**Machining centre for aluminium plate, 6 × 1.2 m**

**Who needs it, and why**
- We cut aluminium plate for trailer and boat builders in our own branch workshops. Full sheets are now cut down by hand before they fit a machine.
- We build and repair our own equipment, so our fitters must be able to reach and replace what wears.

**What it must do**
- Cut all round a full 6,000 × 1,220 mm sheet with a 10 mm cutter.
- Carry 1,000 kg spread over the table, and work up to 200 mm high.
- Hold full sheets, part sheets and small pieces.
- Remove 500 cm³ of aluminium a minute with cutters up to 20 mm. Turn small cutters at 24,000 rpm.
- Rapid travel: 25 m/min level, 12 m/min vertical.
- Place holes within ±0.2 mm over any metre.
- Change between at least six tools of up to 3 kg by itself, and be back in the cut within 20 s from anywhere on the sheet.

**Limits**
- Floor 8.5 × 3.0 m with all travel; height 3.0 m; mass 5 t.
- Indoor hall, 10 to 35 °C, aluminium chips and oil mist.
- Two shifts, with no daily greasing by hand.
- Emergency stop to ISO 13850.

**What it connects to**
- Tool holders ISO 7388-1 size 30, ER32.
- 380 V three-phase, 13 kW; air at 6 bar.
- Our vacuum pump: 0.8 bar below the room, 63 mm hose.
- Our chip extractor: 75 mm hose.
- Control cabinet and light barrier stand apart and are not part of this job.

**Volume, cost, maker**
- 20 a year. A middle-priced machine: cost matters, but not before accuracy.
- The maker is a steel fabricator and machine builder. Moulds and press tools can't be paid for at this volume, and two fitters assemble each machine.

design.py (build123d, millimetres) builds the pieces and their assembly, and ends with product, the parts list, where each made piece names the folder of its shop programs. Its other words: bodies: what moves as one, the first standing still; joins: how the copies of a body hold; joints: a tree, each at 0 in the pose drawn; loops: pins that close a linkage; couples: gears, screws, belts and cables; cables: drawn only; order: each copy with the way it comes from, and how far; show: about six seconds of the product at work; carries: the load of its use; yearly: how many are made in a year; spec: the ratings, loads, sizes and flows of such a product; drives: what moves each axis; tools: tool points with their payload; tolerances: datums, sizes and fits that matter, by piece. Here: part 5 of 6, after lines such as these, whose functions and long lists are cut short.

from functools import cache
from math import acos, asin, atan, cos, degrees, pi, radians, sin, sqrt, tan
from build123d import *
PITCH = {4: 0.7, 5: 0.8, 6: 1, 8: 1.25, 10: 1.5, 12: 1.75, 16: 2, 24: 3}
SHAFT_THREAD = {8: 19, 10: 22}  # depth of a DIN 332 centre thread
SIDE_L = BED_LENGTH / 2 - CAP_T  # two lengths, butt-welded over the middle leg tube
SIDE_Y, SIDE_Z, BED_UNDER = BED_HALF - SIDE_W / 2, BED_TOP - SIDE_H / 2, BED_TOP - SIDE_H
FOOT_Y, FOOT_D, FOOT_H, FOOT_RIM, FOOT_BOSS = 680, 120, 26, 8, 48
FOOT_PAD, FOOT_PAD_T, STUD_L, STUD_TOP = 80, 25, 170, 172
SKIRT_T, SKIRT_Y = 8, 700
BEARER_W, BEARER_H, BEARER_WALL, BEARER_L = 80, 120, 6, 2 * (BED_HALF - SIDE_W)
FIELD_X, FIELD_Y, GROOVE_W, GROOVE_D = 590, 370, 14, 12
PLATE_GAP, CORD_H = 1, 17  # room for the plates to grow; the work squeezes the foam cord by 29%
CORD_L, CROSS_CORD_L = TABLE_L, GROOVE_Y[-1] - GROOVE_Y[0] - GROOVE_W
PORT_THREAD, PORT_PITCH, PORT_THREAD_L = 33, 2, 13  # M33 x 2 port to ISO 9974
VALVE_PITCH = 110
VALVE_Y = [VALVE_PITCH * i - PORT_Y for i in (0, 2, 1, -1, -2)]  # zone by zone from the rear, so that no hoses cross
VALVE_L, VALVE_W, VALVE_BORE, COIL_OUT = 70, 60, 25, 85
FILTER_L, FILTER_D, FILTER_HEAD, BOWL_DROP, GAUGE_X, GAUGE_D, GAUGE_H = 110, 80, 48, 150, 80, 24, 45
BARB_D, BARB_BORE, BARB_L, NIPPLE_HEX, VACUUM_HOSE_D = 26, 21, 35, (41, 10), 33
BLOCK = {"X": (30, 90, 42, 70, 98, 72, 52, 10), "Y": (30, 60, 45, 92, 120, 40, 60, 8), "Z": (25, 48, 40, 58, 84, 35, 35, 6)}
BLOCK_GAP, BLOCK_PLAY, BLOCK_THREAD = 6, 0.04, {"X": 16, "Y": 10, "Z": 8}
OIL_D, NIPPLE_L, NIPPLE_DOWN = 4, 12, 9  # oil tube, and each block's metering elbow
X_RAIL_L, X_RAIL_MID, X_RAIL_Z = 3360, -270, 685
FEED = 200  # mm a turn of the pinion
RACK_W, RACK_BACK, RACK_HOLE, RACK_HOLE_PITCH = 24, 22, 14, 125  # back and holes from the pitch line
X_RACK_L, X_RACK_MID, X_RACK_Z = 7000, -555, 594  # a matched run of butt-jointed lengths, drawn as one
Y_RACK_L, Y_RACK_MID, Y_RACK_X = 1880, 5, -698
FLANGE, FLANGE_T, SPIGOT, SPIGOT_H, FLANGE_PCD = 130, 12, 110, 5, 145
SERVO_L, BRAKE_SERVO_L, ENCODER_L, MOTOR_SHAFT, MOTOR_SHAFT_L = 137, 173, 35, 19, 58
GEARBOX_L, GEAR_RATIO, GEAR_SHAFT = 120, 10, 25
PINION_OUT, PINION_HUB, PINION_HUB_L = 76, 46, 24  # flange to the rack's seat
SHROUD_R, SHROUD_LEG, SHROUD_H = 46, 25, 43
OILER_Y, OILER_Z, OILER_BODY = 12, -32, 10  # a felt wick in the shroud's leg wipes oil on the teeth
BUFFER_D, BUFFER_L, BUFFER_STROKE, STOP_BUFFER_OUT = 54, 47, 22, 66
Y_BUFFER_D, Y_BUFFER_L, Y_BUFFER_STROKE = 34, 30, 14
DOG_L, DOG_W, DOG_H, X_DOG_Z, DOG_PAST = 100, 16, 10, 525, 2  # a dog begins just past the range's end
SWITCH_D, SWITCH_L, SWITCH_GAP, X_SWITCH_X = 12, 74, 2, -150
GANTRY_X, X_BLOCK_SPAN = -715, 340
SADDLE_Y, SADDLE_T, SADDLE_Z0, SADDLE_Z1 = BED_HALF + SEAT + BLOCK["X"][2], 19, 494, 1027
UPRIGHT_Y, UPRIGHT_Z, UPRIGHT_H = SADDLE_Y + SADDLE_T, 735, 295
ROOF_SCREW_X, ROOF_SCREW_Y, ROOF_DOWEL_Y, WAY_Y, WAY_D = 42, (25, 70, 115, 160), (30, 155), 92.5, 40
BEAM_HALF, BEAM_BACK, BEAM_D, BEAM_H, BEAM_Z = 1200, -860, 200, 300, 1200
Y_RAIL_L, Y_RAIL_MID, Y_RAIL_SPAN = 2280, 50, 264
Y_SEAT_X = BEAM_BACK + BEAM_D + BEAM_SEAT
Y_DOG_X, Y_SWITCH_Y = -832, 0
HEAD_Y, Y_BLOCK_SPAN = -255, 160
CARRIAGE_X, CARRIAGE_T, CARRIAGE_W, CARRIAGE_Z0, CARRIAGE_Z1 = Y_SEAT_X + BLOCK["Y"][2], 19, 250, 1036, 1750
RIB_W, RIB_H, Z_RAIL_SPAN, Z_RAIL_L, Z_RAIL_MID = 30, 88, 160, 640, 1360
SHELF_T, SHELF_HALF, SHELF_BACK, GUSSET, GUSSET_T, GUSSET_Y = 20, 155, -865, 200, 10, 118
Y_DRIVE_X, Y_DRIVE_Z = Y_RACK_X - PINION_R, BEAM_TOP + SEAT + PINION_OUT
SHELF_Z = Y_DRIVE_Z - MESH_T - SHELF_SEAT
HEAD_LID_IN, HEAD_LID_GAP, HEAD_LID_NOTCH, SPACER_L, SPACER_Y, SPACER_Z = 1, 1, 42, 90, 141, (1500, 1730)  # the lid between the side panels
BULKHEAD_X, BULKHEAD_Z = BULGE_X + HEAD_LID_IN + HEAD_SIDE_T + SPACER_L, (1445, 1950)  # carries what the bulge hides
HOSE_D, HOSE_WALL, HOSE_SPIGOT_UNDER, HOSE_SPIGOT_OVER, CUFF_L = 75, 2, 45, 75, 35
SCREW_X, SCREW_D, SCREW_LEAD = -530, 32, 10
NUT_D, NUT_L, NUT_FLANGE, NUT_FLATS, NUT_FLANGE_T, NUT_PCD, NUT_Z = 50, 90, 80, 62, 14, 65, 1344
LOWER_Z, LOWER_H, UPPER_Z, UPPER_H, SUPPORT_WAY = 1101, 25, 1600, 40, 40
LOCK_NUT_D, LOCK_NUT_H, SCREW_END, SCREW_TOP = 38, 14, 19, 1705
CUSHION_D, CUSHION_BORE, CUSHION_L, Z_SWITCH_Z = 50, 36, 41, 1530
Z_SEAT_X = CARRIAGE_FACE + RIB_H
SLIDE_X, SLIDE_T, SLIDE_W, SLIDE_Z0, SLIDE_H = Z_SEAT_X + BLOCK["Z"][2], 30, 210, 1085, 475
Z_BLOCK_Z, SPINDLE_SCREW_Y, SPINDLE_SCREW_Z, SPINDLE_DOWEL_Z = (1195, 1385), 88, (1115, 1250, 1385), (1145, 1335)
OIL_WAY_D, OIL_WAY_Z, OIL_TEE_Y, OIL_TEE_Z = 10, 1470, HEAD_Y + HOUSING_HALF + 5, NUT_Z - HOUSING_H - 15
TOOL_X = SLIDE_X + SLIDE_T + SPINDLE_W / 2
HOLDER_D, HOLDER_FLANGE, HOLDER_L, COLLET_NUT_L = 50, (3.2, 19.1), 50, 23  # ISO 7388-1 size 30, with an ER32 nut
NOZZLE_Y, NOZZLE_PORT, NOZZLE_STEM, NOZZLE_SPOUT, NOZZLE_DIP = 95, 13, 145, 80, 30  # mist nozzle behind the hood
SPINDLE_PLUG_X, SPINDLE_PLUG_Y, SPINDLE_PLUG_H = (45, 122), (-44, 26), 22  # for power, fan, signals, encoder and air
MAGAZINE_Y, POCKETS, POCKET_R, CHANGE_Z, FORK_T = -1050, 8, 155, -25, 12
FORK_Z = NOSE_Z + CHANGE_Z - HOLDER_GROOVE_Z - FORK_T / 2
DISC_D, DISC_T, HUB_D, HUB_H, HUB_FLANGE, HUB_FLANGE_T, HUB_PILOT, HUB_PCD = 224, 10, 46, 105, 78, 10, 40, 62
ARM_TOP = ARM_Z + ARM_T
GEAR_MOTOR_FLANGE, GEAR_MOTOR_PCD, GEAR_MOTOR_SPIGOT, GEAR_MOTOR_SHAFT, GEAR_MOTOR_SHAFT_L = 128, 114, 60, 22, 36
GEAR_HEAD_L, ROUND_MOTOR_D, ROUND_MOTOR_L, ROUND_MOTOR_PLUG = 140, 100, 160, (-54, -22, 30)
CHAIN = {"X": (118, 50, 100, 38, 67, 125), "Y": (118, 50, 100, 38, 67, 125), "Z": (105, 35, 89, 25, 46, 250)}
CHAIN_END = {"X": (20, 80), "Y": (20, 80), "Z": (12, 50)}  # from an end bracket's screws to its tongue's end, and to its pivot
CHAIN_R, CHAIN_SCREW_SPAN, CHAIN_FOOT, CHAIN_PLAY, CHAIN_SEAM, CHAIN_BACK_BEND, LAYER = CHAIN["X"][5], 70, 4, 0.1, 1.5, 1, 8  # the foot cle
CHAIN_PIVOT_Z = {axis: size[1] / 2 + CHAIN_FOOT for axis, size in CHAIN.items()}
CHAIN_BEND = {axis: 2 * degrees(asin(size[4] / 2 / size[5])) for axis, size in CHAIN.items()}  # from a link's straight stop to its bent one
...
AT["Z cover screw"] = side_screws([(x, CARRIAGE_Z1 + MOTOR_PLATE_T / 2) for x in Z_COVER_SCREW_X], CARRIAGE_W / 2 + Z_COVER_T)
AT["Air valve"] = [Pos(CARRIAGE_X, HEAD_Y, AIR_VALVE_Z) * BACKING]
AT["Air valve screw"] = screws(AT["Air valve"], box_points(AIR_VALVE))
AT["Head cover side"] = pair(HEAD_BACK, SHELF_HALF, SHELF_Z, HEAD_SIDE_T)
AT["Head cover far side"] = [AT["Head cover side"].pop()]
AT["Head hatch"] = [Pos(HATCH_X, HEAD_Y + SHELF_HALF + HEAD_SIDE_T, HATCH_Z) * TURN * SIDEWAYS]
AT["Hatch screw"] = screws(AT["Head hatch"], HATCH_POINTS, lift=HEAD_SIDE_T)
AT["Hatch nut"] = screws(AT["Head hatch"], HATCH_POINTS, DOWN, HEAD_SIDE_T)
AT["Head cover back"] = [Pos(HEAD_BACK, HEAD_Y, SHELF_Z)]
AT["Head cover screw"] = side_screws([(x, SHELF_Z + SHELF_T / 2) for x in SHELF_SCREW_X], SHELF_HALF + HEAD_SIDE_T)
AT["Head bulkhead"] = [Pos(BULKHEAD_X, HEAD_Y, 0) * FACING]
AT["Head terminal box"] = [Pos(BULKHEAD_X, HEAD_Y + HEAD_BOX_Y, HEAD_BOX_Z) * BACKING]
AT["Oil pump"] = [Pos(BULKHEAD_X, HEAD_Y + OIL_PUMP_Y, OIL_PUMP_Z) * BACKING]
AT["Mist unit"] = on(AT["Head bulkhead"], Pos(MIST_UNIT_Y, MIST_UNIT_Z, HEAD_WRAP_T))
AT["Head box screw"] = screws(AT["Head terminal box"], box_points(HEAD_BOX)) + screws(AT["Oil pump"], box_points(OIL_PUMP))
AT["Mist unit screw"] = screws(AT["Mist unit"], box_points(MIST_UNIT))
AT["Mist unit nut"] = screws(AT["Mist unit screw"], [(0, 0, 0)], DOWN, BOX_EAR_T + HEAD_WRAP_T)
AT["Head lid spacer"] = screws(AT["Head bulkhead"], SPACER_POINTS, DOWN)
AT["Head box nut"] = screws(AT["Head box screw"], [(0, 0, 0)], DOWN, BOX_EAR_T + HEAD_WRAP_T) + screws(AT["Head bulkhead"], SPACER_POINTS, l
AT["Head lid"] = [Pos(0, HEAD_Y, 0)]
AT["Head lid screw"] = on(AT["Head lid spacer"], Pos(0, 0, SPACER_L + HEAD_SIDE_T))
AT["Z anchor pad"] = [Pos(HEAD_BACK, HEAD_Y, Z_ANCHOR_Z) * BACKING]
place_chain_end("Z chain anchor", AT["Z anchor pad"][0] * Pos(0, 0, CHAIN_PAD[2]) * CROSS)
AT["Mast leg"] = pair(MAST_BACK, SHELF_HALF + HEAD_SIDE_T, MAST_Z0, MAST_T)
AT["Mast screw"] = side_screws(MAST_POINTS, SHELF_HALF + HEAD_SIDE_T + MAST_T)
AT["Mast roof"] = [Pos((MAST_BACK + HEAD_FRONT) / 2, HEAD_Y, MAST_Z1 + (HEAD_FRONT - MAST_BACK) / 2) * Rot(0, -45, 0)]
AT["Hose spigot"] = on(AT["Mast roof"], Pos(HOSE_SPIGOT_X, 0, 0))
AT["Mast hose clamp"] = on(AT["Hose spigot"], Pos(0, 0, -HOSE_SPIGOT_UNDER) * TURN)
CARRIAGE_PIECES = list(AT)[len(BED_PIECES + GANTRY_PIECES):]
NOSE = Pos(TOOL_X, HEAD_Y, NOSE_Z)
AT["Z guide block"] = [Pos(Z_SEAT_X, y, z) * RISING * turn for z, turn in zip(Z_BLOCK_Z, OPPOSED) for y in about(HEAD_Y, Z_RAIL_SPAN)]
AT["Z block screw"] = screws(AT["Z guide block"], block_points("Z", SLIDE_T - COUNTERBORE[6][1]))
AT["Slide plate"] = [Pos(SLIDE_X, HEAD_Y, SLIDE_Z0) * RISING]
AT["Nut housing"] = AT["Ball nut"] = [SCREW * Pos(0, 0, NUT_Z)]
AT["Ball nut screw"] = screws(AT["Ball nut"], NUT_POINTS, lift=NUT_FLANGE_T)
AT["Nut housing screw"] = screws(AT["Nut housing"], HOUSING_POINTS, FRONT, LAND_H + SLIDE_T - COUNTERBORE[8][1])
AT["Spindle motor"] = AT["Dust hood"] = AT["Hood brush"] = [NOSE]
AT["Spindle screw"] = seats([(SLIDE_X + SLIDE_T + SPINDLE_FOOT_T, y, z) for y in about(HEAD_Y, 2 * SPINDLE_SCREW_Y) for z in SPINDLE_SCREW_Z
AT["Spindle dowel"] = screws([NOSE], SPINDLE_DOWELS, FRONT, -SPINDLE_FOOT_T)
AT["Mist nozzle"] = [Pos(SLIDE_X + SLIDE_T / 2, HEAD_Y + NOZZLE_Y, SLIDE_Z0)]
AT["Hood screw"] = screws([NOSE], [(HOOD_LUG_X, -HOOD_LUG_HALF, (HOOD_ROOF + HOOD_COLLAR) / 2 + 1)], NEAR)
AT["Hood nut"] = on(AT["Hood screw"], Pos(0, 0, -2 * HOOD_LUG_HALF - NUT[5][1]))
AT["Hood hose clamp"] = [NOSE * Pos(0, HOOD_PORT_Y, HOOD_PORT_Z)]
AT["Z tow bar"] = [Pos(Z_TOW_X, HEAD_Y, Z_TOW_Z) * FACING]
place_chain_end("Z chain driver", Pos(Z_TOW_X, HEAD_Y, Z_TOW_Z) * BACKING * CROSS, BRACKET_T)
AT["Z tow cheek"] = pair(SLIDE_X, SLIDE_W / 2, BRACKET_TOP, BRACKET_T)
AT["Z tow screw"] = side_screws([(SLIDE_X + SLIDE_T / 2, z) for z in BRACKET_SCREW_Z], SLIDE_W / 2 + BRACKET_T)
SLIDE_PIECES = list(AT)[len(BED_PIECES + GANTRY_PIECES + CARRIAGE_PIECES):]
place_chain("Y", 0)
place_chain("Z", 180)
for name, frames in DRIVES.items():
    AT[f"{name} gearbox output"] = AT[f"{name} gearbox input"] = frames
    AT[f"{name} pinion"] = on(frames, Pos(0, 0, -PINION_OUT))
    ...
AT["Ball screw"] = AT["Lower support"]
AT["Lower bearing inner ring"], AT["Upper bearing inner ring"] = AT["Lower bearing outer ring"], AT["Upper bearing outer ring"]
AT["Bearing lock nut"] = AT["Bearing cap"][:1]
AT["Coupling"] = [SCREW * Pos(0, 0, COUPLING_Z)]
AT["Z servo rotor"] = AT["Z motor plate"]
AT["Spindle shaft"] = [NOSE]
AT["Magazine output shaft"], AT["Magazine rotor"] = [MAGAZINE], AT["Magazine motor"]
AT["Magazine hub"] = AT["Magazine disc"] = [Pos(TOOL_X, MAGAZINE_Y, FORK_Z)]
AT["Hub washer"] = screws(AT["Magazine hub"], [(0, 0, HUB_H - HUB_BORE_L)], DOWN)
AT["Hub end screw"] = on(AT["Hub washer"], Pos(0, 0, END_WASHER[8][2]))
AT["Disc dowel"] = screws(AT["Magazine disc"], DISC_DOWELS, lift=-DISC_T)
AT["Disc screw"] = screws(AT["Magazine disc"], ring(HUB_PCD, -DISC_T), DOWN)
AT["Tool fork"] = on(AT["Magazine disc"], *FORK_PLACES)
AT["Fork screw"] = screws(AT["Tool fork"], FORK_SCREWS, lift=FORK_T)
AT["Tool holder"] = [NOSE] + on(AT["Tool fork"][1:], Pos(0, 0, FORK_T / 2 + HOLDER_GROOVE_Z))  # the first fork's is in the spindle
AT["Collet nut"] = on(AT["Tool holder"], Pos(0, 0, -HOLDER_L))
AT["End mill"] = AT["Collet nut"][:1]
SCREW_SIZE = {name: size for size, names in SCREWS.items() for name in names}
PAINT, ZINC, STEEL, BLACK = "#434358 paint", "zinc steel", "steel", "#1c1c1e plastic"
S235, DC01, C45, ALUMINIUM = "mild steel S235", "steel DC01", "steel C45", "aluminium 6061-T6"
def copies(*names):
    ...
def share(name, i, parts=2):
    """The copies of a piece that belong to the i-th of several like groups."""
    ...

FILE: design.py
def made(material, finish, *names, folder=None):
    return {name: {"folder": folder or name.lower().replace(" ", "_"), "material": material, "finish": finish} for name in names}


def bought(what, finish, material, grams, *names, threads=()):
    return {name: {"bought": what, "finish": finish, "material": material, "grams": grams, "threads": list(threads)} for name in names}


def standard(what, *names):
    return {name: {"bought": what} for name in names}

def thread(male, d, points, way, length, pitch=None):
    return [{"male": male, "d": d, "pitch": pitch or PITCH[d], "from": list(p), "to": list(Vector(p) + Vector(way) * length)} for p in points]


def guide_block(what, grams, axis):
    return bought(what, STEEL, "steel", grams, f"{axis} guide block", threads=thread(False, BLOCK[axis][7], block_points(axis), DOWN, BLOCK_THREAD[axis]))


ORIGIN = [(0, 0, 0)]
SERVO = "AC servo motor 130 flange, 400 V 850 W, 5.4 N m at 1500 rpm, 3000 rpm at most, with 17-bit absolute encoder"
BRAKE_SERVO = SERVO + " and 24 V spring brake 5 N m"
GEARBOX = "planetary gearbox size 120, 10:1, 5 arcmin, with clamp hub"
GEAR_MOTOR = "planetary gear motor, servo 230 V 400 W, 100:1, with absolute encoder"
SPINDLE = "air-cooled tool-change spindle motor ISO 30, 380 V 9 kW, 24000 rpm, with spring drawbar clamp, fan and encoder"
HOLDER = "tool holder ISO 7388-1 size 30, ER32, with pull stud, spring collet and clamp nut"
THRUST_BEARING = "sealed, greased angular-contact ball bearing 7205-2RS, 25 x 52 x 15"
CHAIN_NAME = {axis: f"closed energy chain {room} x {inside}, pitch {pitch}, R{r}, with separators and two end brackets" for axis, (_, _, inside, room, pitch, r) in CHAIN.items()}
NUT_LOCKED = ("Foot stud", "X jack screw", "Y jack screw")

PIECES = {
    **made(S235, PAINT, "Leg tube", "Side beam right", "Side beam left", "Side beam cap", "Foot pad", "Tie tube", "Skirt", "Connector skirt", "Bearer", "Deck bearer",
           "Table pad", "Vacuum main", "Vacuum main cap", "Rail pad", "X rack pad", "Setter pad", "X tray arm", "Y tray arm", "Saddle plate",
           "Tow bracket", "Beam channel", "Beam face", "Beam diaphragm", "Beam cap", "Beam pad", "Y rack pad", "Magazine bracket", "Magazine arm", "Carriage plate",
           "Rail rib", "Cheek", "Shelf", "Gusset", "Z motor plate", "Mast block", "Mast leg", "Mast roof", "Hose spigot", "Valve socket",
           "End bearer", "High tray arm", "Lead duct", "Y tow bracket", "Far saddle plate", "Low stop", "Striker", "Z anchor pad",
           "Button cap", "Ear pad"),
    **made(S235, PAINT, "Rail end stop", "Far stop", folder="welded_stop"),
    **made(DC01, PAINT, "X pinion shroud", "Y pinion shroud", folder="pinion_shroud"),
    **made(S235, PAINT, "X switch dog", "Y switch dog", folder="switch_dog"),
    **made(S235, PAINT, "X jack lug", "Y jack lug", folder="jack_lug"),
    **made(S235, ZINC, "X mesh plate", "Y mesh plate", folder="mesh_plate"),
    **made(S235, ZINC, "Foot disc", "Stop block", "Stop post", "Bearing cap"),
    **made(DC01, PAINT, "Deck", "Rail guard", "X cable tray", "Y cable tray", "Drive cover", "Magazine lid", "Magazine guard", "Z cover", "Head cover side",
           "Head cover far side", "Head hatch", "Head cover back", "Z tow bar", "Z tow cheek", "Recess panel", "Beam hatch", "Head bulkhead", "Head lid"),
    **made("cast iron", PAINT, "Upright"),
    **made(C45, "blackened steel", "Lower support", "Upper support", "Nut housing", "Magazine hub"),
    **made(ALUMINIUM, "aluminium", "Table plate", "Table end plate", "Slide plate", "Magazine disc"),
    **made("PA12", "#f0961e paint", "Dust hood"),
    **made("acetal (POM)", BLACK, "Tool fork"),
    **{name: {"bought": size if name in NUT_LOCKED else f"{size} with thread lock"} for name, size in SCREW_SIZE.items()},
    **standard("ISO4032 M24", "Foot lock nut", "Foot disc nut"),
    **standard("ISO4032 M8", "X jack lock nut", "Y jack lock nut"),
    **standard("ISO7089 M8", "X mesh washer", "Y mesh washer", "Y block washer"),
    **standard("CLINCH M5", "Hatch nut", "Head box nut", "Mist unit nut", "X oiler nut", "Y oiler nut"),
    **standard("ISO4032 M6", "X chain anchor nut", "Y chain anchor nut", "Y chain driver nut", "Z chain driver nut"),
    **standard("ISO4032 M5", "Hood nut"),
    **standard("ISO4035 M12x1", "X switch nut", "Y switch nut", "Z switch nut"),
    **standard("ISO2338 10x36", "Upright dowel", "Beam dowel", "Magazine bracket dowel"),
    **standard("ISO2338 8x24", "Spindle dowel"),
    **standard("ISO2338 6x30", "Support dowel", "Carriage pin"),
    **standard("ISO2338 5x20", "Disc dowel"),
    **bought("large washer ISO 7094, 11 x 34 x 3", ZINC, "steel", 19, "X pinion washer", "Y pinion washer"),
    **bought("large washer ISO 7094, 9 x 28 x 3", ZINC, "steel", 13, "Hub washer"),
    **standard("BEARING 6204", "Lower bearing outer ring", "Lower bearing inner ring"),
    **bought(THRUST_BEARING, STEEL, "steel", 90, "Upper bearing outer ring"),
    **bought(THRUST_BEARING, STEEL, "steel", 45, "Upper bearing inner ring"),
    **bought("precision lock nut M25 x 1.5", "blackened steel", "steel", 65, "Bearing lock nut", threads=thread(False, 25, ORIGIN, UP, LOCK_NUT_H, 1.5)),
    **bought(f"profile rail HGR30 x {X_RAIL_L}", STEEL, "steel", 15000, "X rail"),
    **bought(f"profile rail HGR30 x {Y_RAIL_L}", STEEL, "steel", 10200, "Y rail"),
    **bought(f"profile rail HGR25 x {Z_RAIL_L}", STEEL, "steel", 2050, "Z rail"),
    **guide_block("guide block HGW30CC, preloaded, with wipers and oil elbow", 1090, "X"),
    **guide_block("guide block HGH30HA, preloaded, with wipers and oil elbow", 1160, "Y"),
    **guide_block("guide block HGH25CA, preloaded, with wipers and oil elbow", 510, "Z"),
    **bought(f"helical rack module 2, 24 x 24 x {X_RACK_L}, hardened and ground", STEEL, "steel", 28700, "X rack"),
    **bought(f"helical rack module 2, 24 x 24 x {Y_RACK_L}, hardened and ground", "blackened steel", "steel", 7700, "Y rack"),
    **bought("helical pinion module 2, 30 teeth, hardened and ground", STEEL, "steel", 700, "X pinion", "Y pinion",
             threads=thread(False, 6, [(0, -PINION_HUB / 2, RACK_W + PINION_HUB_L / 2)], FAR, 7.5)),
    **bought(GEARBOX, "black paint", "steel", 5900, "X gearbox", "Y gearbox",
             threads=thread(False, 8, ring(FLANGE_PCD, GEARBOX_L), DOWN, 20) + thread(False, 8, ring(FLANGE_PCD, 0), UP, FLANGE_T)),
    **bought(GEARBOX, STEEL, "steel", 1500, "X gearbox output", "Y gearbox output", threads=thread(False, 10, [(0, 0, 4 - PINION_OUT)], UP, SHAFT_THREAD[10])),
    **bought(GEARBOX, STEEL, "steel", 500, "X gearbox input", "Y gearbox input"),
    **bought(SERVO, "black paint", "steel", 3900, "X servo", "Y servo"),
    **bought(SERVO, STEEL, "steel", 1700, "X servo rotor", "Y servo rotor"),
    **bought(BRAKE_SERVO, "black paint", "steel", 5800, "Z servo"),
    **bought(BRAKE_SERVO, STEEL, "steel", 1700, "Z servo rotor"),
    **bought("ball screw 32 x 10 with preloaded, wiped nut", STEEL, "steel", 3400, "Ball screw",
             threads=thread(True, 25, [(0, 0, UPPER_Z + UPPER_H - LOWER_Z - 2)], UP, LOCK_NUT_H + 6, 1.5)),
    **bought("ball screw 32 x 10 with preloaded, wiped nut", STEEL, "steel", 950, "Ball nut"),
    **bought("disc coupling 55, bores 19, keyed clamp hubs, 25 N m", "black paint", "aluminium", 330, "Coupling"),
    **bought(SPINDLE, "#8d8799 paint", "aluminium", 23600, "Spindle motor"),
    **bought(SPINDLE, STEEL, "steel", 6000, "Spindle shaft"),
    **bought(HOLDER, "chrome", "steel", 520, "Tool holder", threads=thread(True, 40, [(0, 0, 6 - HOLDER_L)], UP, COLLET_NUT_L - 6, 1.5)),
    **bought(HOLDER, "blackened steel", "steel", 150, "Collet nut", threads=thread(False, 40, [(0, 0, 6)], UP, COLLET_NUT_L - 6, 1.5)),
    **bought("two-flute end mill DIN 6527 L, 10 x 72", STEEL, "steel", 40, "End mill"),
    **bought(GEAR_MOTOR, PAINT, "steel", 3300, "Magazine gearbox"),
    **bought(GEAR_MOTOR, STEEL, "steel", 1200, "Magazine output shaft",
             threads=thread(False, 8, [(0, 0, FORK_Z + HUB_H - ARM_TOP - GEAR_MOTOR_SHAFT_L)], UP, SHAFT_THREAD[8])),
    **bought(GEAR_MOTOR, "black paint", "steel", 2300, "Magazine motor"),
    **bought(GEAR_MOTOR, STEEL, "steel", 700, "Magazine rotor"),
    **bought(GEAR_MOTOR, "aluminium", "aluminium", 150, "Magazine encoder"),
    **bought(f"elastomer profile damper {BUFFER_D} x {BUFFER_L} with M12 stud, 201 J in {BUFFER_STROKE} mm", "black rubber", "rubber", 110, "X buffer",
             threads=thread(True, 12, ORIGIN, DOWN, 10)),
    **bought(f"elastomer profile damper {Y_BUFFER_D} x {Y_BUFFER_L} with M6 stud, 50 J in {Y_BUFFER_STROKE} mm", "black rubber", "rubber", 27, "Y buffer",
             threads=thread(True, 6, ORIGIN, DOWN, 10)),
    **bought(f"hexagon spacer M5 x {SPACER_L}, male and female", ZINC, "steel", 60, "Head lid spacer",
             threads=thread(True, 5, ORIGIN, DOWN, 8) + thread(False, 5, [(0, 0, SPACER_L)], DOWN, 12)),
    **bought(f"polyurethane buffer ring {CUSHION_D} x {CUSHION_BORE} x {CUSHION_L}", "black rubber", "rubber", 35, "Z buffer"),
    **bought("inductive home and limit switch M12 x 1, 24 V", "chrome", "brass", 45, "X home switch", "Y home switch", "Z home switch",
             threads=thread(True, SWITCH_D, ORIGIN, UP, SWITCH_L, 1)),
    **bought("emergency stop button 22 mm, two channels, 24 V", "red plastic", "ABS", 60, "Stop button", "Bed stop button", threads=thread(True, 22, ORIGIN, DOWN, 40, 1)),
    **bought("ring nut M22 x 1", BLACK, "ABS", 4, "Stop button nut", threads=thread(False, 22, ORIGIN, UP, 8, 1)),
    **bought("tool length sensor 24 V with M8 stud", "#b06060 paint", "steel", 220, "Tool setter", threads=thread(True, 8, ORIGIN, DOWN, 10)),
    **bought("3/2 vacuum solenoid valve DN 25, 24 V 8 W, with vent silencer and M33 x 2 union", "aluminium", "aluminium", 950, "Zone valve",
             threads=thread(True, PORT_THREAD, ORIGIN, DOWN, PORT_THREAD_L, PORT_PITCH) + thread(False, PORT_THREAD, [(VALVE_L / 2, 0, VALVE_W / 2)], REAR, PORT_THREAD_L, PORT_PITCH)),
    **bought("vacuum cup filter with screw-off bowl, gauge port, M33 x 2 union and barb for 25 hose", BLACK, "PP", 450, "Zone filter",
             threads=thread(True, PORT_THREAD, ORIGIN, REAR, 10, PORT_PITCH) + thread(False, 10, [(GAUGE_X, 0, FILTER_HEAD / 2)], DOWN, 10, 1)),
    **bought("adjustable vacuum switch 24 V, M10 x 1", "brass", "brass", 80, "Vacuum switch", threads=thread(True, 10, ORIGIN, DOWN, 8, 1)),
    **bought("hose nipple M33 x 2 with sealing ring, for 25 hose", "brass", "brass", 190, "Hose nipple", threads=thread(True, PORT_THREAD, ORIGIN, DOWN, 10, PORT_PITCH)),
    **bought("5/2 solenoid valve 24 V 3 W with sealing-air regulator", "aluminium", "aluminium", 450, "Air valve"),
    **bought("timed oil pump 24 V 20 W with level switch", PAINT, "aluminium", 1200, "Oil pump"),
    **bought("felt-wick oiler M5 with metering elbow", "brass", "brass", 10, "X pinion oiler", "Y pinion oiler", threads=thread(True, 5, ORIGIN, DOWN, 6)),
    **bought("minimum-quantity lubricator 0.3 l with air solenoid 24 V 3 W", PAINT, "aluminium", 1100, "Mist unit"),
    **bought("mist nozzle with swivel spout and M8 stud", "blackened steel", "steel", 110, "Mist nozzle", threads=thread(True, 8, ORIGIN, UP, 14)),
    **bought(CHAIN_NAME["X"] + ", 3.6 m", BLACK, "PA6", 130, "X chain anchor", "X chain driver"),
    **bought(CHAIN_NAME["Y"] + ", 20 links", BLACK, "PA6", 130, "Y chain anchor", "Y chain driver", "Y chain link"),
    **bought(CHAIN_NAME["Z"] + ", 32 links", BLACK, "PA6", 60, "Z chain anchor", "Z chain driver", "Z chain link"),
    **bought("terminal box 240 x 80 with terminals, glands and a button's seat", PAINT, "aluminium", 1000, "Valve terminal box",
             threads=thread(False, 22, [(0, 0, VALVE_BOX[2])], DOWN, 42, 1)),
    **bought("connector box 400 V 32 A with three keyed sockets and earth stud", PAINT, "aluminium", 3200, "Connector box"),
    **bought("stop button's box 70 x 70 with gland", PAINT, "aluminium", 300, "Button box", threads=thread(False, 22, [(0, 0, BUTTON_BOX[2])], DOWN, 42, 1)),
    **bought("terminal box 240 x 260 with terminals and glands", PAINT, "aluminium", 3400, "Gantry terminal box"),
    **bought("terminal box 200 x 290 with terminals and glands", PAINT, "aluminium", 3300, "Head terminal box"),
    **bought("worm-drive hose clamp 70 to 90", "stainless steel", "stainless steel 304", 40, "Mast hose clamp", "Hood hose clamp"),
    **bought("snap-in sleeve grommet 36 x 60", "black rubber", "rubber", 20, "Conduit bush"),
    **bought("ribbed oval blanking plug 65 x 42", "black rubber", "rubber", 25, "Sight plug"),
    **bought("snap-in strain-relief grommet 9", "black rubber", "rubber", 1, "Lead bush"),
    **bought(f"closed-cell EPDM foam cord {GROOVE_W + 1} x {CORD_H} x {CORD_L}", "grey rubber", "foam", 170, "Foam cord"),
    **bought(f"closed-cell EPDM foam cord {GROOVE_W + 1} x {CORD_H} x {CROSS_CORD_L:g}", "grey rubber", "foam", 40, "Cross foam cord"),
    **bought("clip-on edge trim with steel core, for 2 mm sheet", "black rubber", "rubber", 15, "Edge trim"),
    **bought("ring brush 130, nylon bristles", BLACK, "PA6", 45, "Hood brush"),
}
for name, threads in {
    "Foot pad": thread(False, 24, ORIGIN, DOWN, FOOT_PAD_T),
    "Foot disc": thread(False, 24, ORIGIN, UP, FOOT_H),
    **dict.fromkeys(("Saddle plate", "Far saddle plate"), thread(False, SWITCH_D, [(X_SWITCH_X, X_DOG_Z, 0)], UP, SADDLE_T, 1)),
    "Shelf": thread(False, SWITCH_D, [(Y_DOG_X - Y_DRIVE_X, Y_SWITCH_Y, 0)], UP, SHELF_T, 1),
    "Carriage plate": thread(False, SWITCH_D, [(0, Z_SWITCH_Z - CARRIAGE_Z0, 0)], UP, CARRIAGE_T, 1),
}.items():
    PIECES[name]["threads"] = threads

TURNING = {"near X": ("X", 0, 2), "far X": ("X", 1, 2), "Y": ("Y", 0, 1)}


def of_drive(drive, *names):
    axis, i, parts = TURNING[drive]
    return [copy for name in names for copy in share(f"{axis} {name}", i, parts)]


# Each chain's bodies, from the one that holds its anchor to the one that tows it
CHAINED = {axis: [fixed, *(f"{axis} chain link {i + 1}" for i in range(len(AT[f"{axis} chain link"]))), moving]
           for axis, fixed, moving in (("Y", "gantry", "carriage"), ("Z", "carriage", "slide"))}
BODIES = {
    "bed": copies(*BED_PIECES), "gantry": copies(*GANTRY_PIECES), "carriage": copies(*CARRIAGE_PIECES), "slide": copies(*SLIDE_PIECES),
    **{f"{drive} pinion": of_drive(drive, "gearbox output", "pinion", "pinion set screw", "pinion washer", "pinion end screw") for drive in TURNING},
    **{f"{drive} rotor": of_drive(drive, "servo rotor", "gearbox input") for drive in TURNING},
    "Z screw": copies("Ball screw", "Lower bearing inner ring", "Upper bearing inner ring", "Bearing lock nut", "Coupling", "Z servo rotor"),
    "spindle": ["Spindle shaft-1", "Tool holder-1", "Collet nut-1", "End mill-1"],
    "carousel": copies("Magazine output shaft", "Magazine hub", "Magazine disc", "Hub washer", "Hub end screw", "Disc screw", "Disc dowel", "Tool fork", "Fork screw")
    + copies("Tool holder")[1:] + copies("Collet nut")[1:],
    "magazine rotor": copies("Magazine rotor"),
    **{body: [link] for axis, bodies in CHAINED.items() for body, link in zip(bodies[1:], copies(f"{axis} chain link"))},
}


def join(how, name, *others, count=1):
    """Joins each copy of a piece to the nearest copies of the others."""
    def middles(piece):
        shift = Pos(SIDE_L / 2, 0, 0) if piece in ("Side beam right", "Side beam left") else Location()
        return [(copy, (place * shift).position) for copy, place in zip(copies(piece), AT[piece])]

    mates = [mate for other in others for mate in middles(other)]
    return [[copy, mate, how] for copy, at in middles(name) for mate, _ in sorted(mates, key=lambda m: (m[1] - at).length)[:count]]


BEAMS = ("Side beam right", "Side beam left")
ZONES = ["Table end plate-2", *copies("Table plate"), "Table end plate-1"]
JOINS = [
    # MIG fillet welds, and butt welds between the side beams' halves; only each piece's main seams are listed
    ["Side beam right-1", "Side beam left-2", "weld"], ["Side beam right-2", "Side beam left-1", "weld"],
    *([bridge, half, "weld"] for bridge, half in [  # what bridges a butt joint is welded to its other half too
        ("Leg tube-3", "Side beam left-1"), ("Leg tube-3", "Side beam left-2"), ("Rail pad-2", "Side beam left-2"), ("Rail pad-5", "Side beam right-2"),
        ("X rack pad-3", "Side beam left-2"), ("X rack pad-6", "Side beam right-2")]),
    *(j for name in ("Leg tube", "Bearer", "Deck bearer", "End bearer") for j in join("weld", name, *BEAMS, count=2)),
    *(j for name in ("Side beam cap", "Button cap", "Skirt", "Connector skirt", "Rail pad", "X rack pad", "Rail end stop", "Far stop", "X switch dog", "Setter pad") for j in join("weld", name, *BEAMS)),
    *join("weld", "Tie tube", "Leg tube", count=2), *join("weld", "Vacuum main cap", *BEAMS), *join("weld", "Mast roof", "Mast leg", count=2),
    *join("weld", "X tray arm", "Tie tube"), *join("weld", "High tray arm", "Skirt", "Connector skirt"), *join("weld", "Lead duct", "Beam diaphragm", count=3),
    *join("weld", "Valve socket", "Vacuum main"), *join("weld", "Head cover far side", "Head cover back"),

    *(j for name in ("X pinion shroud", "X jack lug", "Ear pad") for j in join("weld", name, "Saddle plate", "Far saddle plate")), *join("weld", "Y pinion shroud", "Shelf"),
    *join("weld", "Head bulkhead", "Head cover side", "Head cover far side", count=2), *join("weld", "Z anchor pad", "Head cover back"),
    *join("weld", "Z motor plate", "Cheek", count=2), *join("weld", "Beam cap", "Beam face"),
    *(j for name, other in [
        ("Foot pad", "Leg tube"), ("Skirt", "Tie tube"), ("Connector skirt", "Tie tube"), ("Table pad", "Bearer"), ("Vacuum main cap", "Vacuum main"),
        ("Striker", "Shelf"), ("Beam face", "Beam channel"), ("Beam diaphragm", "Beam channel"), ("Beam cap", "Beam channel"), ("Beam pad", "Beam channel"),
        ("Y rack pad", "Beam channel"), ("Y switch dog", "Beam channel"), ("Y tray arm", "Beam channel"), ("Magazine arm", "Magazine bracket"),
        ("Magazine guard", "Magazine lid"), ("Rail rib", "Carriage plate"), ("Cheek", "Carriage plate"), ("Shelf", "Carriage plate"), ("Gusset", "Carriage plate"),
        ("Gusset", "Shelf"), ("Z motor plate", "Carriage plate"), ("Mast block", "Cheek"), ("Y jack lug", "Shelf"), ("Head cover side", "Head cover back"),
        ("Hose spigot", "Mast roof"), ("Z tow cheek", "Z tow bar"), ("Y tow bracket", "Shelf")] for j in join("weld", name, other)),
    # Dowels are m6 and the screw's journal is k5; they are drawn at their nominal sizes
    *join("press", "Upright dowel", "Upright"), *join("press", "Beam dowel", "Upright"), *join("press", "Support dowel", "Carriage plate"),
    *join("press", "Carriage pin", "Carriage plate"), *join("press", "Spindle dowel", "Slide plate"),
    *join("press", "Magazine bracket dowel", "Magazine bracket"), *join("press", "Disc dowel", "Magazine disc"),
    *join("press", "Lower bearing inner ring", "Ball screw"),  # its outer ring floats
    *join("press", "Hatch nut", "Head cover far side"), *join("press", "Head box nut", "Head bulkhead"), *join("press", "Mist unit nut", "Head bulkhead"),
    *join("press", "X oiler nut", "X pinion shroud"), *join("press", "Y oiler nut", "Y pinion shroud"), *join("press", "Sight plug", "Beam face"),
    *([cord, plate, "rests"] for i, plate in enumerate(ZONES) for cord in copies("Foam cord") + copies("Cross foam cord")[i:i + 2]),
    *join("snap", "Conduit bush", "Beam channel"), *join("snap", "Lead bush", "Beam channel"), *join("clamp", "Edge trim", "X cable tray"),
    *join("glue", "Z buffer", "Lower support", "Upper support"), *join("glue", "Hood brush", "Dust hood"),
    *join("clamp", "X servo rotor", "X gearbox input"), *join("clamp", "Y servo rotor", "Y gearbox input"), *join("clamp", "Coupling", "Ball screw", "Z servo rotor", count=2),
    # The hose's cuffs, which lie between band and spigot, are left out
    *join("clamp", "Dust hood", "Spindle motor"), *join("clamp", "Hood hose clamp", "Dust hood"), *join("clamp", "Mast hose clamp", "Hose spigot"),
    *join("clamp", "Spindle shaft", "Tool holder"), *join("clamp", "End mill", "Tool holder"),
    *([holder, fork, "snap"] for holder, fork in zip(copies("Tool holder")[1:], copies("Tool fork")[1:])),
]


def hinge(name, on_body, place, moves=None):
    return {"name": name, "type": "hinge", "on": on_body, "moves": moves or name, "at": list(place.position), "axis": [round(v) for v in Plane(place).z_dir]}


# Tools are changed at Y's near end, with Z at CHANGE_Z; the controller keeps Z above that beside the table, and each tool above the table by its measured length
JOINTS = [
    {"name": "X", "type": "slide", "on": "bed", "moves": "gantry", "at": [GANTRY_X, 0, X_RAIL_Z], "axis": FRONT, "range": X_RANGE},
    {"name": "Y", "type": "slide", "on": "gantry", "moves": "carriage", "at": [Y_SEAT_X, HEAD_Y, BEAM_Z], "axis": FAR, "range": Y_RANGE},
    {"name": "Z", "type": "slide", "on": "carriage", "moves": "slide", "at": [Z_SEAT_X, HEAD_Y, NUT_Z], "axis": UP, "range": Z_RANGE},
    hinge("spindle", "slide", NOSE * Rot(180, 0, 0)),  # forward is clockwise from above, for right-hand cutters
    hinge("magazine", "gantry", MAGAZINE, "carousel"), hinge("magazine rotor", "gantry", AT["Magazine motor"][0]),
    hinge("Z screw", "carriage", AT["Upper support"][0]),
    *(hinge(f"{drive} {what}", "gantry" if axis == "X" else "carriage", AT[f"{axis} {piece}"][i])
      for drive, (axis, i, _) in TURNING.items() for what, piece in (("pinion", "gearbox"), ("rotor", "servo"))),
    *({**hinge(body, before, place * SIDEWAYS), "range": [round(end - bend, 1) for end in (-CHAIN_BACK_BEND, CHAIN_BEND[axis])], "limp": before.startswith("Y chain")}
      for axis, bodies in CHAINED.items() for before, body, place, bend in zip(bodies, bodies[1:], AT[f"{axis} chain link"], chain_bends(axis))),
]
LOOPS = [{"between": CHAINED[axis][-2:], "at": list((AT[f"{axis} chain link"][-1] * Pos(CHAIN[axis][4], 0, 0)).position), "axis": way} for axis, way in (("Y", FRONT), ("Z", FAR))]
COUPLES = [
    *({"follows": f"{drive} pinion", "drive": axis, "ratio": way * 360 / FEED, "between": of_drive(drive, "pinion", "rack")}
      for (drive, (axis, _, _)), way in zip(TURNING.items(), (1, -1, -1))),
    *({"follows": f"{drive} rotor", "drive": f"{drive} pinion", "ratio": GEAR_RATIO, "between": of_drive(drive, "gearbox input", "gearbox output"), "unit": True} for drive in TURNING),
    {"follows": "Z screw", "drive": "Z", "ratio": -360 / SCREW_LEAD, "between": ["Ball screw-1", "Ball nut-1"], "unit": True},
    {"follows": "magazine rotor", "drive": "magazine", "ratio": 100, "between": ["Magazine rotor-1", "Magazine output shaft-1"], "unit": True},
]


def put(way, travel, *names):
    """One step: whole pieces by their names, or lists of copies."""
    return {"put": [copy for name in names for copy in (name if isinstance(name, list) else [name] if name[0] == "@" else copies(name))], "from": list(way), "travel": travel}


def inward(travel, *names):
    """Two steps: the near half of the copies from the near side, the rest from the far side."""
    return [put(way, travel, *(share(name, i) for name in names)) for i, way in enumerate((NEAR, FAR))]


def end_to_end(name):
    """Lengths that butt on each other go on one by one."""
    return [put(way, 60, [copy]) for i, way in enumerate((NEAR, FAR)) for copy in share(name, i)]


def group(name, *steps):
    return {"group": name, "steps": list(steps)}


def chain_end_steps(name, way=UP):
    return [put(way, 60, name), put(way, 30, f"{name} screw"), put([-v for v in way], 20, f"{name} nut")]


def chain_steps(axis):
    """Each link's outer plates are sprung open over the studs of the one before."""
    return [{"put": [link], "in_place": "opened"} for link in copies(f"{axis} chain link")]


def drive_group(drive, out, back):
    """Gearbox, mesh plate, pinion and servo, built on the bench; out is the way to the motor, back the way from the rack."""
    def step(way, travel, *names):
        return put(way, travel, of_drive(drive, *names))

    toward = [-v for v in out]
    return [group(f"{drive} drive", step(out, 20, "mesh plate"), step(out, 90, "gearbox", "gearbox output", "gearbox input"), step(toward, 80, "gearbox screw"),
                  step(toward, 60, "pinion"), step(toward, 10, "pinion washer"), step(toward, 30, "pinion end screw"), step(back, 15, "pinion set screw"),
                  step(out, 70, "servo", "servo rotor"), step(out, 30, "servo screw")),
            {"put": [f"@{drive} drive"], "path": [[6 * v for v in back], [90 * v for v in out]]},
            *({"put": of_drive(drive, name), "path": [[40 * v for v in out], [200 * v for v in back]]} for name in ("mesh washer", "mesh screw")),
            step(back, 30, "jack screw"), step(back, 15, "jack lock nut")]


def shroud_group(drive, way):
    """way: the side of the oiler, which is screwed in once the shroud is welded on and painted."""
    return group(f"{drive} shroud", put(UP, 10, of_drive(drive, "pinion shroud")), put([-v for v in way], 10, of_drive(drive, "oiler nut")))


def upright_group(i, drive, out, inside, oiler):
    def step(way, travel, name):
        return put(way, travel, share(name, i))

    rim = [copy for copy, place in zip(copies("Upright screw"), AT["Upright screw"]) if place.position.Y * out[1] > 0]
    return [shroud_group(drive, oiler),
            group(f"upright {i + 1}", put(out, 20, ("Saddle plate", "Far saddle plate")[i]), step(out, 20, "X jack lug"), step(out, 20, "Ear pad"), put(inside, 20, f"@{drive} shroud"),
                  step(out, 40, "Upright"), step(inside, 40, "Upright dowel"), put(inside, 45, rim), step(oiler, 20, "X pinion oiler")),
            put(out, 60, f"@upright {i + 1}"), step(out, 40, "X block screw")]


SLOPE = (-1, 0, 1)
ORDER = [
    # Bed, beam and carriage are welded, stress-relieved, machined whole on a portal mill, and painted;
    # the program of each seat and switch dog is written for its own piece
    # The core holes of welded pads run on into the wall behind them, where they aren't drawn
    put(UP, 50, "Foot pad"), put(UP, 50, "Leg tube"), put(UP, 350, "Tie tube"), put(UP, 300, "Skirt", "Connector skirt"),
    put(UP, 50, "Side beam right"), put(UP, 350, "Side beam left"), put(FAR, 30, "Vacuum main cap"), put(FAR, 30, "Vacuum main"), put(UP, 20, "Valve socket"),
    put(FRONT, 30, "Button cap", ["Side beam cap-1"]), put(REAR, 30, copies("Side beam cap")[1:]), put(UP, 150, "Bearer", "Deck bearer", "End bearer"), put(UP, 30, "Table pad", "Setter pad"),
    *end_to_end("Rail pad"), *end_to_end("X rack pad"), *inward(60, "Rail end stop", "X switch dog"), put(FAR, 50, "X tray arm", "High tray arm", "Far stop"),
    put(UP, 100, "Foot stud"), put(UP, 60, "Foot lock nut"), put(DOWN, 60, "Foot disc nut"), put(DOWN, 40, "Foot disc"), put(FRONT, 15, copies("X buffer")[2:]),
    *end_to_end("X rail"), *inward(45, "X rail screw"), *inward(30, "X rack"), *inward(45, "X rack screw"), put(FRONT, 4200, share("X guide block", 0)[:1], share("X guide block", 1)[1:]),
    put(FRONT, 4200, share("X guide block", 0)[1:], share("X guide block", 1)[:1]),
    put(NEAR, 40, "Stop block"), put(NEAR, 110, "Stop block screw"), put(REAR, 15, copies("X buffer")[:2]),
    {"put": copies("Zone valve"), "path": [[0, 0, 15], [40, 0, 0], [0, 0, 300]]}, {"put": copies("Zone filter"), "path": [[15, 0, 0], [0, 0, 350]]}, put(UP, 30, "Vacuum switch"),
    put(REAR, 30, "Valve terminal box"), put(REAR, 50, "Valve box screw", ["Bed stop button-1"]),
    put(FRONT, 30, "Button box"), put(FRONT, 50, "Button box screw", ["Bed stop button-2"]),
    *(step for i, plate in enumerate(ZONES)
      for step in (group(f"zone {i + 1}", put(UP, 10, [plate]), put(DOWN, 20, [f"Hose nipple-{i + 1}"])), put(UP, 100, f"@zone {i + 1}"))),
    put(UP, 50, "Table screw"), put(UP, 30, "Foam cord"), put(UP, 30, "Cross foam cord"), put(UP, 80, "Deck", "Rail guard", "Tool setter"), put(UP, 30, "Deck screw", "Guard screw"),
    put(UP, 50, "X cable tray"), put(UP, 30, "X tray screw"), put(REAR, 20, ["Edge trim-1"]), put(FRONT, 20, ["Edge trim-2"]), *chain_end_steps("X chain anchor"),
    # Gantry
    *upright_group(0, "near X", NEAR, FAR, FRONT), *upright_group(1, "far X", FAR, NEAR, REAR),
    group("beam", put(UP, 10, "Beam channel"), put(FRONT, 220, "Beam diaphragm"), *inward(1100, "Lead duct"), put(FRONT, 30, "Beam face"), *inward(30, "Beam cap"),
          put(DOWN, 30, "Beam pad"), put(UP, 30, "Y rack pad", "Y switch dog"), put(REAR, 30, "Y tray arm")),
    put(UP, 100, "@beam"), put(DOWN, 550, "Beam dowel", "Beam screw", "Conduit bush"), put(DOWN, 15, "Lead bush"),
    *drive_group("near X", NEAR, DOWN), *drive_group("far X", FAR, DOWN), *inward(90, "X home switch"), *inward(30, "X switch nut"),
    put(DOWN, 20, "Beam hatch"), put(DOWN, 20, "Beam hatch screw"), put(NEAR, 20, "Recess panel"), put(NEAR, 20, "Recess panel screw"), put(FRONT, 20, "Sight plug"),
    *(step for i, way in enumerate((NEAR, FAR)) for step in (
        group(f"drive cover {i + 1}", put(UP, 10, share("Drive cover", i)), put(REAR, 50, share("Stop button", i)), put(FRONT, 45, share("Stop button nut", i))),
        put(way, 350, f"@drive cover {i + 1}"))),
    put(REAR, 20, share("Drive cover screw", 0)), put(FRONT, 20, share("Drive cover screw", 1)),
    put(DOWN, 30, "Tow bracket"), put(DOWN, 25, "Tow bracket screw", "X chain driver"), put(DOWN, 20, "X chain driver screw"),
    put(FRONT, 40, "Y rail"), put(FRONT, 45, "Y rail screw"), put(UP, 40, "Y rack"), put(UP, 45, "Y rack screw"),
    put(FAR, 1700, copies("Y guide block")[:2]), put(FAR, 1700, copies("Y guide block")[2:]),
    put(UP, 30, "Stop post", "Low stop"), put(UP, 90, "Stop post screw", "Low stop screw"), put(FAR, 15, ["Y buffer-1"]), put(NEAR, 15, ["Y buffer-2"]),
    put(UP, 200, "Y cable tray"), put(UP, 30, "Y tray screw"), *chain_end_steps("Y chain anchor"), put(REAR, 40, "Gantry terminal box"), put(REAR, 30, "Gantry box screw"),
    # Carriage and Z axis
    shroud_group("Y", NEAR),
    group("carriage", put(UP, 10, "Carriage plate"), put(FRONT, 30, "Rail rib"), put(FRONT, 130, "Cheek"), put(REAR, 30, "Shelf"), put(UP, 30, "Y jack lug"),
          put(DOWN, 30, "@Y shroud"), put(DOWN, 60, "Y tow bracket", "Striker"), put(UP, 30, "Gusset"), put(UP, 30, "Z motor plate"), *inward(30, "Mast block"),
          put(REAR, 30, "Carriage pin"), put(NEAR, 20, "Y pinion oiler"), *chain_end_steps("Y chain driver")),
    put(UP, 400, "@carriage"), put(FRONT, 40, "Y block washer"), put(FRONT, 40, "Y block screw"), put(FRONT, 40, "Z rail"), put(FRONT, 40, "Z rail screw"),
    put(REAR, 40, "Z home switch", "Air valve"), put(REAR, 60, "Z switch nut", "Air valve screw"), put(UP, 70, "Y home switch"), put(UP, 30, "Y switch nut"),
    *drive_group("Y", UP, REAR),
    group("ball screw", put(UP, 10, "Ball screw", "Ball nut"), put(DOWN, 200, "Nut housing"), put(UP, 30, "Ball nut screw"),
          put(DOWN, 70, ["Z buffer-1"]), put(DOWN, 40, "Lower support"), put(DOWN, 30, "Lower bearing outer ring", "Lower bearing inner ring"),
          put(UP, 150, ["Z buffer-2"]), put(UP, 120, "Upper support"),
          *(put(UP, 110, share("Upper bearing outer ring", i), share("Upper bearing inner ring", i)) for i in (0, 1)),
          put(UP, 80, "Bearing lock nut"), *(put(way, 80, share(name, i)) for i, way in enumerate((UP, DOWN)) for name in ("Bearing cap", "Bearing cap screw"))),
    put(FRONT, 150, "@ball screw"), put(FRONT, 150, "Support dowel"), put(FRONT, 40, "Support screw"), put(UP, 110, "Coupling"),
    put(UP, 80, "Z servo", "Z servo rotor"), put(UP, 30, "Z servo screw"), put(FRONT, 150, "Z cover"), *inward(20, "Z cover screw"),
    put(DOWN, 400, copies("Z guide block")[2:]), put(DOWN, 220, copies("Z guide block")[:2]), put(FRONT, 30, "Slide plate"), put(FRONT, 50, "Z block screw", "Nut housing screw"),
    put(FRONT, 20, "Spindle dowel"), put(DOWN, 20, "Mist nozzle"),
    group("hood", put(UP, 10, "Dust hood"), put(DOWN, 20, "Hood brush"), put(NEAR, 35, "Hood screw"), put(FAR, 10, "Hood nut"), put(UP, 40, "Hood hose clamp")),
    group("spindle", put(UP, 10, "Spindle motor", "Spindle shaft"), put(DOWN, 200, "@hood"), put(DOWN, 80, ["Tool holder-1", "Collet nut-1"]), put(DOWN, 45, "End mill")),
    put(FRONT, 150, "@spindle"), put(FRONT, 40, "Spindle screw"),
    group("Z tow", put(UP, 10, "Z tow bar"), put(REAR, 20, "Z tow cheek"), *chain_end_steps("Z chain driver", REAR)), put(UP, 220, "@Z tow"), *inward(20, "Z tow screw"),
    # Covers, mast and magazine
    group("far side", put(UP, 10, "Head cover far side"), put(NEAR, 10, "Hatch nut")),
    group("bulkhead", put(UP, 10, "Head bulkhead"), put(FRONT, 10, "Head box nut"), put(REAR, 10, "Mist unit nut")),
    group("head cover", put(UP, 10, "Head cover back"), put(REAR, 20, "Z anchor pad"), put(NEAR, 20, "Head cover side"), put(FAR, 320, "@bulkhead"), put(FAR, 20, "@far side"),
          put(FRONT, 320, "Mist unit"), put(FRONT, 320, "Mist unit screw")),
    put(UP, 650, "@head cover"), *inward(20, "Head cover screw"), put(FAR, 20, "Head hatch"), put(FAR, 20, "Hatch screw"),
    put(REAR, 130, "Head terminal box", "Oil pump"), put(REAR, 130, "Head box screw"), put(REAR, 130, "Head lid spacer"), put(REAR, 90, "Head lid"), put(REAR, 20, "Head lid screw"),
    put(REAR, 40, "Z chain anchor"), put(REAR, 30, "Z chain anchor screw"), *chain_steps("Y"), *chain_steps("Z"),
    group("mast", put(UP, 10, "Mast leg"), put(UP, 30, "Mast roof"), put(SLOPE, 100, "Hose spigot"), put([-v for v in SLOPE], 30, "Mast hose clamp")),
    put(UP, 400, "@mast"), *inward(30, "Mast screw"),
    group("magazine cover", put(UP, 10, "Magazine guard"), put(UP, 20, "Magazine lid")),
    group("carousel", put(UP, 10, "Magazine disc"), put(UP, 20, "Disc dowel"), put(UP, 20, "Magazine hub", "Tool fork"), put(DOWN, 25, "Disc screw"), put(UP, 20, "Fork screw")),
    group("magazine", put(UP, 10, "Magazine bracket"), put(NEAR, 20, "Magazine arm"),
          put(UP, 80, "Magazine gearbox", "Magazine output shaft", "Magazine motor", "Magazine rotor", "Magazine encoder"), put(UP, 25, "Magazine gearbox screw"),
          put(DOWN, 50, "@carousel"), put(DOWN, 90, "Hub washer"), put(DOWN, 110, "Hub end screw"),
          *(put([round(v, 3) for v in Plane(AT["Tool fork"][i]).x_dir], 45, [f"Tool holder-{i + 1}", f"Collet nut-{i + 1}"]) for i in range(1, POCKETS)),
          put(UP, 500, "@magazine cover"), put(UP, 15, "Magazine lid screw")),
    put(FRONT, 400, "@magazine"), put(FAR, 50, "Magazine bracket dowel"), put(FAR, 70, "Magazine bracket screw"), put(FAR, 50, "Connector box"), put(FAR, 200, "Connector box screw"),
]


def run(body, radius, *corners):
    """Points and directions along straight legs whose corners are rounded."""
    points = [Vector(c) for c in corners]
    ways = [(b - a).normalized() for a, b in zip(points, points[1:])]
    through = [(points[0], ways[0])]
    for corner, a, b in zip(points[1:], ways, ways[1:]):
        reach = radius * tan(radians(a.get_angle(b)) / 2)
        through += [(corner - a * reach, a), (corner + b * reach, b)]
    return [[body, [round(v, 1) for v in p], [round(v, 3) for v in w]] for p, w in through + [(points[-1], ways[-1])]]


def cable(d, *runs, finish="black rubber"):
    return {"d": d, "finish": finish, "through": [point for part in runs for point in part]}


def lead(body, d, *corners, finish="black rubber"):
    return cable(d, run(body, 4 * d, *corners), finish=finish)


def oil_tube(body, *corners):
    return lead(body, OIL_D, *corners, finish=BLACK)


def spot(name, i, point):
    return (AT[name][i] * Pos(*point)).position


def lanes(leads, width=ENTRY_L):
    """Diameter and place of each lead of a layer, with even gaps."""
    sizes = list(leads.values())
    gap = (width - sum(sizes)) / (len(sizes) + 1)
    return [(d, round(sum(sizes[:i]) + gap * (i + 1) + (d - width) / 2)) for i, d in enumerate(sizes)]

def x_loop(d, lane, inside):
    """Connector box, tray, chain, and up behind the far upright to the gantry's box, tied to the Y tray's arms."""
    start, y, low, high = BED_BOX_X + BED_BOX[0] / 2 + ENTRY_T, X_TRAY_Y + lane, X_LOOP_Z - 2 * CHAIN_R + inside, X_LOOP_Z - inside
    entry, x, top = (SKIRT_Y + BED_BOX[2] / 2 + lane, BED_ENTRY_Z + inside), Y_TRAY_X - inside, GANTRY_ENTRY_Z + lane
    return cable(d, run("bed", 100, (start, *entry), (start + 50, *entry), (start + 290, y, low), (X_LOOP_END, y, low)),
                 run("gantry", 70 + inside, (X_LOOP_END, y, high), (RISER_X - inside, y, high), (x, y, top), (x, GANTRY_BOX[1] / 2 + ENTRY_T, top)))


def in_chain(axis, across):
    """Through the middle of every link, moved across to a lane."""
    middles = on(AT[f"{axis} chain link"], Pos(CHAIN[axis][4] / 2, 0, 0))
    return [[body, [round(v, 1) for v in place.position + across], [round(v, 3) for v in Plane(place).x_dir]] for body, place in zip(CHAINED[axis][1:], middles)]


def comb(name, across):
    """Where a lead leaves an end bracket's tongue."""
    return spot(name, 0, (-CHAIN_END[name[0]][0], 0, CHAIN_PIVOT_Z[name[0]])) + across


def y_loop(d, lane, layer):
    """Gantry's box, chain, and up into the side of the head's box, where the leads lie in two layers."""
    start, end = (comb(f"Y chain {name}", (lane, 0, 0)) for name in ("anchor", "driver"))
    entry = Vector(BULKHEAD_X - HEAD_BOX[2] / 2 + 0.6 * lane, HEAD_Y + HEAD_BOX_Y + HEAD_BOX[0] / 2 + ENTRY_T, HEAD_BOX_Z + layer)
    rise = end.Y - Y_RISE_R + layer
    return cable(d, run("gantry", 0, (start.X, GANTRY_BOX[1] / 2 + ENTRY_T, start.Z), start), in_chain("Y", (lane, 0, 0)),
                 run("carriage", Y_RISE_R, end + (0, GLAND, 0), (end.X, rise, end.Z), (entry.X, rise, entry.Z), entry))


def z_loop(name, d, lane):
    """From the top of the head's box through the chain: to the spindle's plug, the mist nozzle or the slide's oil tubes."""
    start, end = (comb(f"Z chain {bracket}", (0, lane, 0)) for bracket in ("anchor", "driver"))
    entry, top = Vector(TOP_ENTRY_X, start.Y, HEAD_BOX_Z + HEAD_BOX[1] / 2 + ENTRY_T), SLIDE_Z0 + SLIDE_H
    port, side, blocks = spot("Mist nozzle", 0, (8, 0, -NOZZLE_PORT)), HEAD_Y + SPINDLE_SCREW_Y, spot("Z guide block", 0, oil_mouth("Z")).X
    rest = {"mist": [(end.X, end.Y, top + d), (TOOL_X + 45, port.Y, top + d), (TOOL_X + 45, port.Y, port.Z), port],
            "oil": [(end.X, end.Y, top + d), (TOOL_X - 50, side, top + d), (TOOL_X - 50, side, OIL_WAY_Z), (blocks, side, OIL_WAY_Z), (blocks, OIL_TEE_Y, OIL_WAY_Z),
                    (blocks, OIL_TEE_Y, OIL_TEE_Z)]}.get(name, [(end.X, end.Y, top + SPINDLE_PLUG_H)])
    return cable(d, [["carriage", [round(v, 1) for v in p], UP] for p in (entry, start)], in_chain("Z", (0, lane, 0)), run("slide", 4 * d, end + (0, 0, GLAND), *rest))


def oiler_mouth(axis, i):
    return spot(f"{axis} pinion shroud", i, (SHROUD_R + OILER_BODY / 2, OILER_Y, OILER_Z + OILER_BODY / 2))


def down_the_upright(side, name, *rest):
    """From the gantry's box along the inside of the beam and down through an upright's roof."""
    d, along, across = UPRIGHT_LEADS[name]
    x, y, z = GANTRY_X + side * along, side * (UPRIGHT_Y + WAY_Y + across), BEAM_Z + 2 * across
    start = side * 25 - along
    return lead("gantry", d, (BEAM_BACK + GLAND, start, z), (x, start, z), (x, y, z), (x, y, UPRIGHT_Z + 100), *rest)


def upright_leads(i, side):
    power, encoder = (spot("X servo", i, p) for p in servo_plugs(SERVO_L))
    switch, button = spot("X home switch", i, (0, 0, SWITCH_L)), spot("Stop button", i, (0, 0, -40))
    rear, front = (spot("X guide block", 2 * i + k, oil_mouth("X")) for k in (0, 1))
    oiler = oiler_mouth("X", i)
    return [down_the_upright(side, "power", power + (-45 * side, 0, 150), power + (-45 * side, 0, 0), power),
            down_the_upright(side, "encoder", encoder + (-35 * side, 0, 150), encoder + (-35 * side, 0, 0), encoder),
            down_the_upright(side, "switch", switch + (0, 30 * side, 110), switch + (0, 30 * side, 0), switch),
            down_the_upright(side, "button", button + (35, 0, 100), button + (35, 0, 0), button),
            down_the_upright(side, "oil", (GANTRY_X, side * (UPRIGHT_Y + WAY_Y + UPRIGHT_LEADS["oil"][2]), X_RAIL_Z), (rear + front) / 2), oil_tube("gantry", rear, front),
            oil_tube("gantry", (oiler.X, rear.Y, rear.Z), (oiler.X, rear.Y, oiler.Z), oiler)]


def head_lead(d, y, z, *rest, finish="black rubber"):
    """From the back of the head's box; y is measured from the carriage's middle."""
    return lead("carriage", d, *((x, HEAD_Y + v, h) for x, v, h in ((BULKHEAD_X, y, z), *rest)), finish=finish)


def head_oil():
    """From the pump to the Y blocks, the Y pinion and the head's box; from the Z chain's tube to the Z blocks and the ball nut."""
    y_blocks, z_blocks = ([spot(f"{axis} guide block", i, oil_mouth(axis)) for i in range(4)] for axis in "YZ")
    back, front, low, high = y_blocks[0].X, z_blocks[0].X, OIL_PUMP_Z - 8, OIL_PUMP_Z + 8
    past, tee, inlet, link = OIL_TEE_Y, OIL_TEE_Z, NUT_Z + NUT_FLANGE_T / 2, BULKHEAD_X + GLAND
    oiler, over = oiler_mouth("Y", 0), SHELF_Z - 9
    return [head_lead(OIL_D, OIL_PUMP_Y, low, (-790, OIL_PUMP_Y, low), (-760, -90, low), (back, -90, low), (back, -25, low), (back, -25, 1490), (back, 0, 1450),
                      (back, 0, y_blocks[0].Z), finish=BLACK),
            head_lead(OIL_D, OIL_PUMP_Y, high, (link, OIL_PUMP_Y, high), (link, -40, high), (BULKHEAD_X, -40, high), finish=BLACK),
            oil_tube("carriage", (back, HEAD_Y, over), (back, oiler.Y, over), (oiler.X, oiler.Y, over), oiler),
            oil_tube("slide", *((front, y, tee) for y in about(HEAD_Y, Z_RAIL_SPAN))),
            oil_tube("slide", (front, past, inlet), (front, HEAD_Y, inlet), (SCREW_X + NUT_FLATS / 2, HEAD_Y, inlet)),
            *(oil_tube(body, *blocks[i::2]) for body, blocks in (("carriage", y_blocks), ("slide", z_blocks)) for i in (0, 1))]


def vacuum_hose(i):
    """From a zone's filter over the leg tubes to its port."""
    barb, nipple, low = spot("Zone filter", i, (FILTER_L + BARB_L, 0, 0)), spot("Hose nipple", i, (0, 0, NIPPLE_HEX[1] + BARB_L)), BED_UNDER + VACUUM_HOSE_D / 2 + 0.5
    return lead("bed", VACUUM_HOSE_D, barb, barb + (150, 0, 0), (barb.X + 550, barb.Y, low), *([(nipple.X - 500, barb.Y, low)] if i else []), (nipple.X, nipple.Y, low), nipple,
                finish="grey rubber")


def zone_leads(i):
    """From the valves' box to a zone's coil and to its vacuum switch."""
    first = 2 * sorted(VALVE_Y).index(VALVE_Y[i])
    a, b = (spot("Valve terminal box", 0, point) - (0, 0, GLAND) for point, _, _ in VALVE_GLANDS[first:first + 2])
    coil, switch = spot("Zone valve", i, (-COIL_OUT, 0, VALVE_W / 2)), spot("Vacuum switch", i, (0, GAUGE_D / 2, GAUGE_H - 10))
    behind, beside, z = coil.X - 25, coil.Y + VALVE_PITCH / 2, coil.Z
    return [lead("bed", 5, a, (a.X, a.Y, z), (behind, coil.Y, z), coil),
            lead("bed", 5, b, (b.X, b.Y, z), (behind, beside, z), (switch.X, beside, z), (switch.X, beside, switch.Z), switch)]


def valve_box_lead():
    gland, y, low = spot("Valve terminal box", 0, VALVE_GLANDS[-1][0]) + (0, GLAND, 0), BEARER_L / 2 - 45, BED_UNDER + 6
    return lead("bed", 10, (BED_BOX_X, SKIRT_Y - GLAND, BED_BOX_Z), (BED_BOX_X, y, BED_BOX_Z), (BED_BOX_X, y, low), (gland.X, y, low), (gland.X, y, gland.Z), gland)


def button_box_lead():
    """Along the far side beam's inner face to the bed's front end."""
    gland, x, y = spot("Button box", 0, BUTTON_GLANDS[0][0]) - (0, GLAND, 0), BED_BOX_X + 14, BEARER_L / 2 - 6
    return lead("bed", 6, (x, SKIRT_Y - GLAND, BED_BOX_Z), (x, y, BED_BOX_Z), (x, y, gland.Z), (gland.X, y, gland.Z), gland)


Y_POWER, Y_ENCODER = (spot("Y servo", 0, p) - (0, HEAD_Y, 0) for p in servo_plugs(SERVO_L))
Z_POWER, Z_ENCODER = (spot("Z servo", 0, p) - (0, HEAD_Y, 0) for p in servo_plugs(BRAKE_SERVO_L))
MIST_PORTS = [spot("Mist unit", 0, point) - (0, HEAD_Y, GLAND) for point, _, _ in MIST_GLANDS]
MAGAZINE_PLUG = spot("Magazine motor", 0, ROUND_MOTOR_PLUG)
HOSE_TOP = spot("Hose spigot", 0, (0, 0, -HOSE_SPIGOT_UNDER))
